Our pipetting-robot customers lose the last few microlitres in every well. If they drive the tips to the bottom, the tips bend or block; if they stay clear, liquid stays behind. I want a cushioned microplate holder that stands in a normal robot position and gives way when the tips touch down.

It drops into an ANSI/SLAS 1 position (127.76 x 85.48 mm, ±0.25) and takes a skirted plate of the same footprint. The position's edges are 10 mm high; above them there's room for 150 x 105 mm, and 40 mm in height overall. Keep it under 800 g. Every well of a 96-well plate, outermost ones too (centres 99 x 63 mm apart), needs at least 2.5 mm of give. The first millimetre should take under 12 N, the whole travel never over 40 N. With a plate of up to 300 g the surface it rests on must stay within 0.2 mm of the taught height, and at rest wander no more than 0.3 mm sideways in total. Grippers and hands hold plates by the long sides and set them down up to 1 mm off. People must see which way round it stands. A head that overruns presses with 100 N, and a knock on the middle of a long side can be 150 N; neither may damage it. Some customers run magnetic beads, so no more than 15 mT in any well. Expect 4 to 60 °C, spills, ethanol and mild detergent. It has to flush clean with a wash bottle, without taking it apart.

We'd sell about 400 a year and I'd like to make it for about 150 euros. We're a small machine shop: no money for dies or moulds, and one fitter puts everything together by hand.

The designer's answer:

## What the tips and the plate ask for

Two demands pull against each other. The plate support must stay at its taught height under 300 g (2.9 N), yet sink 1 mm for less than 12 N. So it needs a preload against an upper stop, larger than the plate's weight, and a soft start.

Tips also press off centre. The outer columns lie 49.5 mm from the middle and the outer rows 31.5 mm. Whatever guides the support must not lock there.

## What pushes back

| Option | For | Against |
|---|---|---|
| Four coil springs | Cheap, soft, no field in the wells | To close to a small gap they need pockets that open upwards, where liquid dries between the coils |
| Foam or rubber pads | Cheapest | Take a set under constant preload and hold liquid |
| Four pairs of repelling magnets | Stay out of the gap; force rises towards the stop | Field near the wells; unstable sideways |

Flushing decides for magnets. Their field then has to be kept down, and posts must take the sideways push.

The four pairs are estimated to lift 7.7 N at rest. The deck weighs 2.1 N, which leaves 5.6 N against the upper stop, or 2.7 N under the heaviest plate. The estimated force at the centre is 9.9 N after 1 mm and 33 N after 3 mm, plus up to 0.5 N of friction.

This budget settles the deck's material. In steel it would weigh about 2.1 x 2.9 = 6 N and could not carry the plate. An acetal deck would grow about 0.4 mm more than an aluminium base over the 116.6 mm between posts at 60 °C, more than the bushes allow. Both plates are aluminium.

## Let it tilt

A guide that keeps the deck level locks when its length is less than 2 x friction x offset: 2 x 0.2 x 49.5 = 20 mm. With a factor of two that is 40 mm, the whole height allowed. Long linear bearings also cost more than plain bushes.

So the guides are short and loose. Four posts pass through bushes with 1.75 mm of straight bore and 0.2 mm of play. A deck pressed at one edge tips about the far post heads. Across the deck it reaches 2.5°, which takes 0.08 mm of play in the bore and 0.06 mm for the shortened post spacing: 0.14 of 0.2 mm.

## Travel for the outermost wells

The lower stop is four pads, 5 x 5 x 0.4 mm, whose outer edges lie at 49.5 and 31.5 mm, under the corner wells. The level stroke is 3 mm and the gap at the rim 3.4 mm.

- Outer column: the pads stop it after 3.0 mm, while the rim has gone down 3.38 mm and just clears.
- Outer row: the rim lands first. The row gets 3.4 x 65.5 / 76.55 = 2.9 mm. Without the pads' height it would get 2.6 mm.

Small pads also give a film of liquid little area to hold the deck down.

At full level stroke the magnets stay 0.6 mm apart, and 0.3 mm at full tilt. They are brittle and never act as a stop. The post heads stay 0.5 mm below the deck's face, or about 0.2 mm when it tilts lengthwise.

## Keeping the field out of the wells

The magnets stand at ±45, ±37.8 mm, outside the outer rows. Further out, the deck's wall beside their pockets, now 0.95 mm, would become too thin. The long magnet of each pair (6 x 10 mm) sits in the base, the short one (6 x 3 mm) in the deck. A ferritic cup behind the short one turns its flux back down. The estimate is 5 mT at most at rest and 10 mT at full stroke.

Grade N45H is chosen for its coercivity, since each magnet works in its partner's opposing field, also when warm.

## Posts from the catalogue

A precision shoulder screw is guide, upper stop and fastener in one. Its 10 mm shoulder stands 4.1 mm deep in a register in the base, with M3 thread below. The four shoulder lengths, the bush flanges and the depths of registers and counterbores set the deck's height and level.

A 150 N knock at mid-length is shared by at least two posts. Bending at the register's mouth is 75 N x 5.4 mm / 6.14 mm³ = 66 MPa, and the pressure in the bush 75 / (3.97 x 1.75) = 11 MPa. Both are low for stainless steel and acetal.

## Guiding the plate in

The nest measures 128.4 x 86.2 mm, which clears the largest plate by 0.39 and 0.47 mm. Four L-shaped corner guides rise 8.5 mm, with 1.5 mm bevels inside. They leave the sides open, and a 3 mm recess in each long side lets fingers or a gripper reach the skirt.

The guides must stand outside the plate, so they overhang the base. They stay about 10 mm above the position's edges even with the deck down. Separate screwed-on corners would save stock but need aligning by hand, so the guides are milled in one with the deck. An outer bevel on the front left guide alone shows the way round.

Outside, the guides' corners are rounded to 4 mm. At 7 mm the wall behind the relief would thin to 0.9 mm, and the 1.5 mm bevel would run out there to an edge that can cut a finger or a glove. At 4 mm the wall keeps at least 1.9 mm, and so 0.4 mm of flat top. Only on the front left guide do the inner and outer bevels meet, in a square ridge; it is filed blunt before the deck is tumbled.

## Pieces at 400 a year

| Piece | Count | Material | Process | What it asks of the shape |
|---|---|---|---|---|
| Base | 1 | Aluminium 6061-T6 | Milled, anodised | Pads, registers and pockets in one set-up |
| Deck | 1 | Aluminium 6061-T6 | Milled, guide edges filed, tumbled, anodised blue | Pockets from below first; then face, guides and bush seats together; relieved inside corners |
| Bush | 4 | Acetal | Turned | Bore, seat and flange in one chucking |
| Shield cup | 4 | Stainless steel 430 | Turned, tumbled, passivated | Outside is the 8 mm bar as bought |
| Guide post | 4 | Stainless steel 303 | Bought shoulder screw, 4 x 10, M3 | Head 6 x 1.5 mm, to be checked on the supplier's sheet |
| Magnets | 4 + 4 | NdFeB N45H, epoxy coated | Bought | Pockets 0.2 mm larger, for glue |

## Putting it together against the magnets

1. Glue the lower magnets into the base, north up, and wipe the epoxy flush.
2. Press the bushes into the deck from above.
3. Glue cups and upper magnets in from below, north down. Test each pole before its glue sets, those of step 1 too: one reversed magnet pulls its corner shut.
4. Hold the deck down on the base and push all four posts into their bushes by hand. Each shoulder is in its bore before its thread starts.
5. Screw the posts home with removable threadlocker, to 0.25 N m.

Repulsion presses every magnet onto its floor, so no working load pulls it out of the glue.

## Check against the brief

| Target | Verdict |
|---|---|
| SLAS 1 position | Met: 127.6 x 85.6 mm, so 0.16 mm under and 0.12 mm over nominal where ±0.25 is allowed; corners R3 |
| Skirted plate, set down 1 mm off | Met: the bevels catch about 1.6 mm with the largest plate and the deck's play against it |
| Room 150 x 105 mm, height 40 mm | Met: 134.4 x 92.2 x 33.6 mm |
| Under 800 g | Met: about 650 g |
| 2.5 mm at every well | Met: 2.9 mm in the outer rows, 3.0 mm in the outer columns |
| Under 12 N at 1 mm, 40 N overall | To be tested: estimated 10.4 and 33.5 N with friction |
| Taught height within 0.2 mm | To be tested: no sag expected, as 2.7 N of preload remains; shoulder lengths vary by 0.05 mm, and flanges and milled depths add to that |
| Sideways 0.3 mm | To be tested: 0.2 in the bush + 0.03 in the register = 0.23 mm at nominal sizes; the limits of shoulder and register make it 0.27 mm, before the bush's own tolerance |
| Held by the long sides; way round visible | Sides met: 108.4 mm open between the guides, with recesses 75.5 x 3 mm. Way round to be tested: the one bevel is 1 mm wide, about 2 mm at the corner, and as blue as the rest; if users overlook it, the deck needs a bolder mark |
| 100 N overrun | To be tested: pressed level, one pad that takes it all sees 4 MPa; pressed in an outer row, the deck lands on the edge of its rim, which may mark the anodising; if it does, that edge must be rounded further |
| 150 N knock | Missed until the nest is held down, and the posts are still to be tested: shoulders and bushes are lightly stressed, but the screw's 2.2 mm neck bends too if the shoulder rocks in its register, and such a knock tips the nest out (see below) |
| 15 mT | To be tested: estimated 10 mT at full stroke |
| 4 to 60 °C, ethanol, detergent | To be tested: magnets lose about 0.12% of their remanence per degree, which at 60 °C leaves 7.7 x 0.952² - 2.1 - 2.9 = 2 N of preload under the heaviest plate; coating, glue and bushes still need a soak in both liquids |
| Flushes clean | To be tested: the gap is open all round, but the post holes need a trial with dried buffer |
| 150 euros | Not costed; bought posts, plain bushes and no tooling serve it, but parts, machining and fitting time must be priced before release, hold-down included |

Weak spots. The missing hold-down (the model doesn't have it yet) and the return stay open; the last two lie outside the brief:

- Only weight holds the nest in its position. A side push of about 6.4 N x 42.8 / 11.35 = 24 N at deck height tips it out. Before release the base needs a hold-down of at least 150 x 14.6 / 42.8 - 6.4 = 44.8 N at its middle, for a knock at the deck's upper edge, 14.6 mm above the position's edges. It must grip a normal position and is still to be designed and tried; it adds cost and a place to rinse.
- The return is barely damped. A deck let go from full stroke can splash open wells. The rebound has to be measured with full wells; if they spill, the deck needs a damper, which isn't drawn.
- Autoclaving would weaken magnets and epoxy, and bleach attacks the anodising.
- Unskirted PCR plates need an adapter.

design.py (build123d, millimetres) builds the pieces and their assembly, and ends with product, the parts list, where each made piece names the folder of its shop programs. Its other words: bodies: what moves as one, the first standing still; joins: how the copies of a body hold; joints: a tree, each at 0 in the pose drawn; holds_by: the pair that keeps a setting, or hand, or load; stops: copies that meet at the end of a range; order: each copy with the way it comes from, and how far; show: about six seconds of the product at work; carries: the load of its use; yearly: how many are made in a year; spec: the ratings, loads, sizes and flows of such a product.

FILE: design.py
"""Microplate nest whose deck floats on four pairs of repelling magnets."""
from math import radians, tan

from build123d import *


# Base and deck
LENGTH, WIDTH, CORNER_R = 127.6, 85.6, 3  # within the ANSI/SLAS 1 footprint, 127.76 x 85.48 +-0.25
BASE_H, DECK_H = 14.2, 7.5
STROKE = 3  # until the deck lands on four pads
PAD_W, PAD_H = 5, 0.4
PAD_X, PAD_Y = 49.5, 31.5
EDGE = 0.25  # broken edges
DECK_CHAMFER = 0.5  # along the long sides
RECESS_L, RECESS_DEPTH, RECESS_ANGLE = 75.5, 3, 70  # length half way down its slanted ends
RECESS_ROOT_R, RECESS_LIP_R = 2.5, 1.5
SLOPE_W = 2.8  # each short end slopes down to the underside of the guides

# Corner guides
NEST_L, NEST_W = 128.4, 86.2  # nest for an ANSI/SLAS 1 plate
WALL, ARM, GUIDE_R = 3, 10, 4  # a larger radius would let the lead-in run out to a sharp edge behind the relief
GUIDE_H, GUIDE_DROP = 8.5, 1.8  # above and below the deck's face
LEAD_IN = 1.5
RELIEF_R, RELIEF_INSET, RELIEF_BLEND_R = 2.6, 1.5, 2
WEB_R = 3  # blends each guide into the long side
KEY_BEVEL, KEY_R = 1, 3  # outer bevel of the front left guide, which marks the way round

# Magnets: the upper ones are turned over, so that like poles face and lift the deck against the post heads
MAGNET_X, MAGNET_Y = 45, 37.8
MAGNET_D, MAGNET_EDGE = 6, 0.15
LOWER_H, UPPER_H = 10, 3  # the long one lies far from the wells
MAGNET_SINK = 0.1  # a pair stays 0.6 apart on the pads
POCKET_D, POCKET_MOUTH_D = MAGNET_D + 0.2, 6.9  # with the glue line; the epoxy fills the mouth flush, so that spills run off
CUP_D, CUP_H, CUP_FLOOR, CUP_VENT_D = 8, 3, 1.5, 2  # a deeper cup would take lift from the magnet
CUP_POCKET_D, CUP_MOUTH_D = CUP_D + 0.1, 8.5

# Guide posts and their bushes: short and with play, since a long guide would jam when one edge of the deck is pressed
POST_X, POST_Y = 58.3, 31
COUNTERBORE_D, COUNTERBORE_MOUTH_D = 6.6, 7.4
HEAD_D, HEAD_H, HEAD_SINK = 6, 1.5, 0.5  # clears the counterbore and stays under the face at full stroke and tilt
SHOULDER_D, SHOULDER_L, SHOULDER_CHAMFER = 3.97, 10, 0.12  # 4 f9, length +0.05 / 0
THREAD_D, PITCH, THREAD_L = 3, 0.5, 6  # M3; the shoulder is in its bush before the thread starts
NECK_D, NECK_L, TIP_CHAMFER = 2.2, 1.5, 0.3
SOCKET_AF, SOCKET_DEPTH = 2.05, 1.5  # for a 2 mm ISO 2936 hex key
REGISTER_D, REGISTER_MOUTH_D = 4, 4.5  # +0.02 / 0: places the shoulder in the base and takes its side load
TAP_DEPTH, TAP_MOUTH_D, TAP_MOUTH_L = 7.5, 3.1, 0.5  # below the register's floor
SEAT_D, BUSH_PRESS = 5.5, 0.06
BUSH_BORE = 4.23  # as reamed: it closes by the press, to 0.2 of play
BUSH_MOUTH_D, BUSH_MOUTH_ANGLE = 5.1, 60  # catches the shoulder while the magnets push the deck aside
BUSH_LEAD_L, BUSH_LEAD_W = 0.3, 0.15
FLANGE_D, FLANGE_H = 6.4, 0.5  # the upper stop

PAD_Z = BASE_H + PAD_H
DECK_Z = PAD_Z + STROKE  # the gap at the rim is wider than the stroke by the height of the pads
LEDGE_Z, TOP_Z = DECK_H - GUIDE_DROP, DECK_H + GUIDE_H
OVER_L, OVER_W = NEST_L + 2 * WALL, NEST_W + 2 * WALL
ARM_X, ARM_Y = NEST_L / 2 - ARM, NEST_W / 2 - ARM
POCKET_DEPTH = MAGNET_SINK + LOWER_H
CUP_POCKET_DEPTH = MAGNET_SINK + UPPER_H + CUP_FLOOR
COUNTERBORE_DEPTH = STROKE + HEAD_SINK + HEAD_H + FLANGE_H
SEAT_L = DECK_H - COUNTERBORE_DEPTH
POST_Z = DECK_Z + SEAT_L + FLANGE_H - SHOULDER_L
REGISTER_DEPTH = BASE_H - POST_Z
THROUGH_D = THREAD_D - PITCH  # the tap drill, which also makes the vents
BUSH_D = SEAT_D + BUSH_PRESS
CORNERS = [(-1, -1), (1, -1), (1, 1), (-1, 1)]
MAGNETS = [(i * MAGNET_X, j * MAGNET_Y) for i, j in CORNERS]
POSTS = [(i * POST_X, j * POST_Y) for i, j in CORNERS]


def vertices_at(sketch, x, y):
    """The vertices at (x, y) and its mirror images."""
    return [v for v in sketch.vertices() if abs(abs(v.X) - x) + abs(abs(v.Y) - y) < 0.01]


def footprint():
    with BuildSketch() as plan:
        RectangleRounded(LENGTH, WIDTH, CORNER_R)
    return plan.sketch


def deck_plan():
    """The footprint, with a recess for fingers in each long side."""
    run = RECESS_DEPTH / tan(radians(RECESS_ANGLE))
    lip_x, lip_y = (RECESS_L + run) / 2, WIDTH / 2
    root_x, root_y = lip_x - run, lip_y - RECESS_DEPTH
    with BuildSketch() as plan:
        add(footprint())
        with PolarLocations(0, 2):
            Polygon((-lip_x, lip_y), (-root_x, root_y), (root_x, root_y), (lip_x, lip_y), align=None, mode=Mode.SUBTRACT)
        fillet(vertices_at(plan, root_x, root_y), RECESS_ROOT_R)
        fillet(vertices_at(plan, lip_x, lip_y), RECESS_LIP_R)
    return plan.sketch


def corner_plan(extra=0):
    """The four corners that the guides take up."""
    with BuildSketch() as plan:
        RectangleRounded(OVER_L + 2 * extra, OVER_W + 2 * extra, GUIDE_R)
        Rectangle(2 * ARM_X, 2 * OVER_W, mode=Mode.SUBTRACT)
        Rectangle(2 * OVER_L, 2 * ARM_Y, mode=Mode.SUBTRACT)
    return plan.sketch


def ledge_plan():
    """The top layer of the deck, which reaches out under the guides."""
    with BuildSketch() as plan:
        add(deck_plan())
        add(corner_plan())
        fillet(vertices_at(plan, ARM_X, WIDTH / 2), WEB_R)
    return plan.sketch


def nest_plan():
    """The room for the plate, relieved at its corners."""
    with BuildSketch() as plan:
        Rectangle(NEST_L, NEST_W)
        with GridLocations(NEST_L - 2 * RELIEF_INSET, NEST_W - 2 * RELIEF_INSET, 2, 2):
            Circle(RELIEF_R)
        fillet(plan.edges().filter_by(GeomType.LINE).vertices(), RELIEF_BLEND_R)
    return plan.sketch


def key_plan():
    """The line that the key bevel follows: it cuts across the corner, and so dips there."""
    with BuildSketch() as plan:
        Rectangle(OVER_L, OVER_W)
        chamfer(plan.vertices(), GUIDE_R)
        fillet(plan.vertices(), KEY_R)
    return plan.sketch


def make_base():
    with BuildPart() as base:
        extrude(footprint(), BASE_H)
        chamfer(base.edges().filter_by(Plane.XY), EDGE)
        with BuildSketch(Plane.XY.offset(BASE_H)):
            with GridLocations(2 * PAD_X - PAD_W, 2 * PAD_Y - PAD_W, 2, 2):
                Rectangle(PAD_W, PAD_W)
        extrude(amount=PAD_H)
        with Locations(Plane.XY.offset(BASE_H)):
            with Locations(MAGNETS):
                CounterSinkHole(POCKET_D / 2, POCKET_MOUTH_D / 2, POCKET_DEPTH, 90)
                Hole(THROUGH_D / 2)  # lets out air and glue, and takes a pin to push the magnet out
            with Locations(POSTS):  # register and M3 thread
                CounterSinkHole(REGISTER_D / 2, REGISTER_MOUTH_D / 2, REGISTER_DEPTH, 90)
                CounterBoreHole(THREAD_D / 2, TAP_MOUTH_D / 2, REGISTER_DEPTH + TAP_MOUTH_L, REGISTER_DEPTH + TAP_DEPTH)
                Hole(THROUGH_D / 2)
        chamfer(base.faces().sort_by(Axis.Z)[0].inner_wires().edges(), EDGE)
    return base.part


def guides():
    """Four L-shaped walls, bevelled as thick blocks and then trimmed to the outline."""
    with BuildPart() as walls:
        with BuildSketch(Plane.XY.offset(LEDGE_Z)):
            add(corner_plan(extra=WALL))
            add(nest_plan(), mode=Mode.SUBTRACT)
        extrude(amount=TOP_Z - LEDGE_Z)
        chamfer(walls.edges().group_by(Axis.Z)[-1], LEAD_IN)
        extrude(corner_plan(), TOP_Z, mode=Mode.INTERSECT)
    return walls.part


def key_cut():
    """What the key bevel takes off the front left guide."""
    with BuildPart() as cut:
        with Locations((0, 0, TOP_Z - KEY_BEVEL - WALL)):
            Box(OVER_L / 2, OVER_W / 2, KEY_BEVEL + WALL, align=(Align.MAX, Align.MAX, Align.MIN))
        with BuildSketch(Plane.XY.offset(TOP_Z - KEY_BEVEL - WALL)):
            offset(key_plan(), WALL)
        extrude(amount=KEY_BEVEL + WALL, taper=45, mode=Mode.SUBTRACT)
    return cut.part


def make_deck():
    with BuildPart() as deck:
        extrude(deck_plan(), LEDGE_Z)
        chamfer(deck.edges().group_by(Axis.Z)[0], EDGE)
        with BuildSketch(Plane.XY.offset(LEDGE_Z)):
            add(ledge_plan())
        extrude(amount=GUIDE_DROP)
        chamfer(deck.edges().group_by(Axis.Z)[-1].filter_by_position(Axis.X, -ARM_X, ARM_X), DECK_CHAMFER)
        add(guides())
        add(key_cut(), mode=Mode.SUBTRACT)
        with BuildSketch(Plane.XZ):
            Polygon((LENGTH / 2, LEDGE_Z), (LENGTH / 2, DECK_H), (LENGTH / 2 - SLOPE_W, DECK_H), align=None)
            mirror(about=Plane.YZ)
        extrude(amount=ARM_Y, both=True, mode=Mode.SUBTRACT)
        with Locations(Plane.XY.offset(DECK_H)), Locations(POSTS):
            CounterSinkHole(COUNTERBORE_D / 2, COUNTERBORE_MOUTH_D / 2, COUNTERBORE_DEPTH, 90)
            Hole(SEAT_D / 2, DECK_H)
        with Locations(Rotation(180, 0, 0)), Locations(MAGNETS):  # from below
            CounterSinkHole(CUP_POCKET_D / 2, CUP_MOUTH_D / 2, CUP_POCKET_DEPTH, 90)
    return deck.part


def make_post():
    """Bought low-head shoulder screw, standing on its shoulder"""
    up = (Align.CENTER, Align.CENTER, Align.MIN)
    with BuildPart() as post:
        Cylinder(SHOULDER_D / 2, SHOULDER_L, align=up)
        chamfer(post.edges().group_by(Axis.Z)[0], SHOULDER_CHAMFER)
        with Locations((0, 0, -THREAD_L)):
            Cylinder(THREAD_D / 2, THREAD_L - NECK_L, align=up)
            chamfer(post.edges().group_by(Axis.Z)[0], TIP_CHAMFER)
            Cylinder(NECK_D / 2, THREAD_L, align=up)
        with Locations((0, 0, SHOULDER_L)):
            Cylinder(HEAD_D / 2, HEAD_H, align=up)
        chamfer(post.edges().group_by(Axis.Z)[-1], EDGE)
        with BuildSketch(Plane.XY.offset(SHOULDER_L + HEAD_H)):
            RegularPolygon(SOCKET_AF / 2, 6, major_radius=False)
        extrude(amount=-SOCKET_DEPTH, mode=Mode.SUBTRACT)
    return post.part


def make_bush():
    """Flanged bush, hanging from the underside of its flange. The post's head keeps it in, and a pin pushes it out"""
    with BuildPart() as bush:
        with BuildSketch():
            Circle(BUSH_D / 2)
        extrude(amount=-SEAT_L)
        chamfer(bush.edges().group_by(Axis.Z)[0], BUSH_LEAD_W, BUSH_LEAD_L, reference=bush.faces().sort_by(Axis.Z)[0])
        with BuildSketch():
            Circle(FLANGE_D / 2)
        extrude(amount=FLANGE_H)
        with Locations((0, 0, FLANGE_H)):
            CounterSinkHole(BUSH_BORE / 2, BUSH_MOUTH_D / 2, counter_sink_angle=BUSH_MOUTH_ANGLE)
    return bush.part


def make_cup():
    """Ferritic cup behind an upper magnet: it turns the flux back down, and leaves 5 mT at most in the wells at rest"""
    with BuildPart() as cup:
        with BuildSketch():
            Circle(CUP_D / 2)
        extrude(amount=CUP_H)
        with Locations((0, 0, CUP_H)):
            CounterBoreHole(CUP_VENT_D / 2, POCKET_D / 2, CUP_H - CUP_FLOOR)
    return cup.part


def make_magnet(height):
    """NdFeB disc, grade N45H, which bears its partner's opposing field when warm; epoxy coated, magnetised along its axis, north face marked."""
    with BuildPart() as magnet:
        Cylinder(MAGNET_D / 2, height, align=(Align.CENTER, Align.CENTER, Align.MIN))
        chamfer(magnet.edges().filter_by(GeomType.CIRCLE), MAGNET_EDGE)
    return magnet.part


if __name__ == "__main__":
    post, bush, cup, lower, upper = make_post(), make_bush(), make_cup(), make_magnet(LOWER_H), make_magnet(UPPER_H)
    assembly = Compound(children=[
        Location((0, 0, 0)) * make_base(),  # Base-1
        Location((0, 0, DECK_Z)) * make_deck(),  # Deck-1
        *[Location((x, y, POST_Z)) * post for x, y in POSTS],  # Guide post
        *[Location((x, y, DECK_Z + SEAT_L)) * bush for x, y in POSTS],  # Bush
        *[Location((x, y, BASE_H - POCKET_DEPTH)) * lower for x, y in MAGNETS],  # Lower magnet
        *[Location((x, y, DECK_Z + CUP_POCKET_DEPTH), (180, 0, 0)) * cup for x, y in MAGNETS],  # Shield cup
        *[Location((x, y, DECK_Z + MAGNET_SINK + UPPER_H), (180, 0, 0)) * upper for x, y in MAGNETS],  # Upper magnet
    ])


def four(name):
    return [f"{name}-{n}" for n in range(1, 5)]


FACE_Z = DECK_Z + DECK_H
PLATE_N = 1  # weight of a filled 96-well plate
CUSHION = [[0, 5.6], [0.5, 7.4], [1, 9.9], [1.5, 13.2], [2, 17.6], [2.5, 23.8], [STROKE, 33]]  # N at the centre: repulsion less the deck's weight; up to 0.5 of bush friction is left out
RESISTS = [*four("Lower magnet"), *four("Upper magnet"), "repulsion of like poles"]

product = {
    "name": "Magnetically cushioned microplate nest",
    "yearly": 400,
    "pieces": {
        "Base": {"folder": "base", "material": "aluminium 6061-T6", "finish": "natural anodised aluminium",
                 "threads": [{"male": False, "d": THREAD_D, "pitch": PITCH, "from": [x, y, POST_Z - TAP_MOUTH_L], "to": [x, y, POST_Z - TAP_DEPTH]} for x, y in POSTS]},
        "Deck": {"folder": "deck", "material": "aluminium 6061-T6", "finish": "#0a4c8c anodised aluminium"},
        "Guide post": {"bought": f"precision low-head shoulder screw {REGISTER_D} x {SHOULDER_L}, M{THREAD_D}, A2", "material": "stainless steel 303",
                       "finish": "stainless steel", "grams": 1.6,
                       "threads": [{"male": True, "d": THREAD_D, "pitch": PITCH, "from": [0, 0, -NECK_L], "to": [0, 0, -THREAD_L]}]},
        "Bush": {"folder": "bush", "material": "acetal (POM)", "finish": "black plastic"},
        "Shield cup": {"folder": "shield_cup", "material": "stainless steel 430", "finish": "stainless steel"},
        "Lower magnet": {"bought": f"MAGNET {MAGNET_D}x{LOWER_H}", "material": "magnet NdFeB N45H", "finish": "black paint"},
        "Upper magnet": {"bought": f"MAGNET {MAGNET_D}x{UPPER_H}", "material": "magnet NdFeB N45H", "finish": "black paint"},
    },
    "bodies": {"base": ["Base-1", *four("Guide post"), *four("Lower magnet")],
               "deck": ["Deck-1", *four("Bush"), *four("Shield cup"), *four("Upper magnet")]},
    "joins": [*[[m, "Base-1", "glue"] for m in four("Lower magnet")],
              *[[c, "Deck-1", "glue"] for c in four("Shield cup")],
              *[[m, c, "glue"] for m, c in zip(four("Upper magnet"), four("Shield cup"))],
              *[[b, "Deck-1", "press"] for b in four("Bush")],
              *[[p, "Base-1", "glue"] for p in four("Guide post")]],  # screwed in to 0.25 N m with removable threadlocker
    "joints": [{"name": "sink", "type": "slide", "on": "base", "moves": "deck", "at": [0, 0, DECK_Z], "axis": [0, 0, -1], "range": [0, STROKE],
                "holds_by": ["Lower magnet-1", "Upper magnet-1"]}],  # all four pairs hold it up by repelling, and never touch; it can tilt 2.5 degrees too
    "stops": [{"joint": "sink", "at": 0, "between": ["Bush-1", "Guide post-1"]},  # all four flanges meet their heads
              {"joint": "sink", "at": STROKE, "between": ["Deck-1", "Base-1"]}],
    "order": [
        {"put": ["Base-1"]},
        {"put": four("Lower magnet"), "from": [0, 0, 1], "travel": 15},  # north up
        {"group": "deck", "steps": [
            {"put": ["Deck-1"]},
            {"put": four("Bush"), "from": [0, 0, 1], "travel": 20},
            {"put": four("Shield cup"), "from": [0, 0, -1], "travel": 15},
            {"put": four("Upper magnet"), "from": [0, 0, -1], "travel": 15}]},  # north down; each pole is tested before the glue sets
        {"put": ["@deck"], "from": [0, 0, 1], "travel": 25},  # held down against the magnets until the posts are in
        {"put": four("Guide post"), "from": [0, 0, 1], "travel": 30},  # all four are pushed into their bushes by hand, then screwed home
    ],
    "carries": [{"on": ["Deck-1"], "newtons": 3}],  # a filled deep-well plate
    "show": [{"move": {"sink": 1}, "seconds": 1}, {"move": {"sink": 0}, "seconds": 0.8},
             {"move": {"sink": STROKE}, "seconds": 1.5}, {"move": {"sink": 0}, "seconds": 0.6},
             {"move": {"sink": STROKE}, "seconds": 1.5}, {"move": {"sink": 0}, "seconds": 0.6}],
    "spec": {
        "size": [OVER_L, OVER_W, DECK_Z + TOP_Z],
        "grams": 650,
        "mates": [["Deck-1", "SBS nest"], ["Base-1", "SBS plate"]],  # the base has a plate's footprint, but no flange
        "wetted": [], "meets": ["water", "ethanol"], "range_c": [4, 60],
        "loads": [{"joint": "sink", "newtons": 100},  # a pipetting head that overruns the stroke
                  {"on": "Deck-1", "newtons": 150, "way": [0, 1, 0], "at": [0, RECESS_DEPTH - WIDTH / 2, DECK_Z + DECK_H / 2]}],  # a shove from the side
        "acts": [
            {"act": "lift", "mate": "SBS nest", "grip": "Base-1", "at": [0, -WIDTH / 2, BASE_H / 2],
             "curve": [[0, 0], [1, 6.3], [20, 6.3]], "source": "worked"},
            {"act": "press deck", "joint": "sink", "from": 0, "to": STROKE, "grip": "Deck-1", "at": [0, 0, FACE_Z], "hold": "Base-1",
             "by": RESISTS, "curve": CUSHION, "source": "worked"},
            {"act": "plate in nest", "mate": "SBS plate", "at": [0, 0, FACE_Z], "hold": "Base-1",
             "curve": [[0, -PLATE_N], [GUIDE_H, -PLATE_N]], "source": "worked"},  # it sinks in by its own weight
            {"act": "tips on well bottoms", "joint": "sink", "from": 0, "to": 1, "grip": "Deck-1", "at": [0, 0, FACE_Z], "hold": "Base-1",
             "by": RESISTS, "curve": [[mm, round(n - PLATE_N, 1)] for mm, n in CUSHION if mm <= 1], "source": "worked"},
            {"act": "tips in an outer column", "joint": "sink", "from": 0, "to": 0.55, "grip": "Deck-1", "at": [-PAD_X, 0, FACE_Z], "hold": "Base-1",
             "by": RESISTS, "curve": [[0, 2.5], [0.55, 4.6]], "source": "worked"},  # it tilts about the far heads: the tips go 1, its centre 0.55
            {"act": "deck returns", "joint": "sink", "from": 1, "to": 0, "grip": "Deck-1", "at": [0, 0, FACE_Z], "hold": "Base-1",
             "by": RESISTS, "curve": [[mm, round(PLATE_N - n, 1)] for mm, n in CUSHION[::-1] if mm <= 1], "source": "worked"},
            {"act": "plate out of nest", "mate": "SBS plate", "at": [0, 0, FACE_Z], "hold": "Base-1",
             "curve": [[0, PLATE_N], [GUIDE_H, PLATE_N]], "source": "worked"},
        ],
    },
}
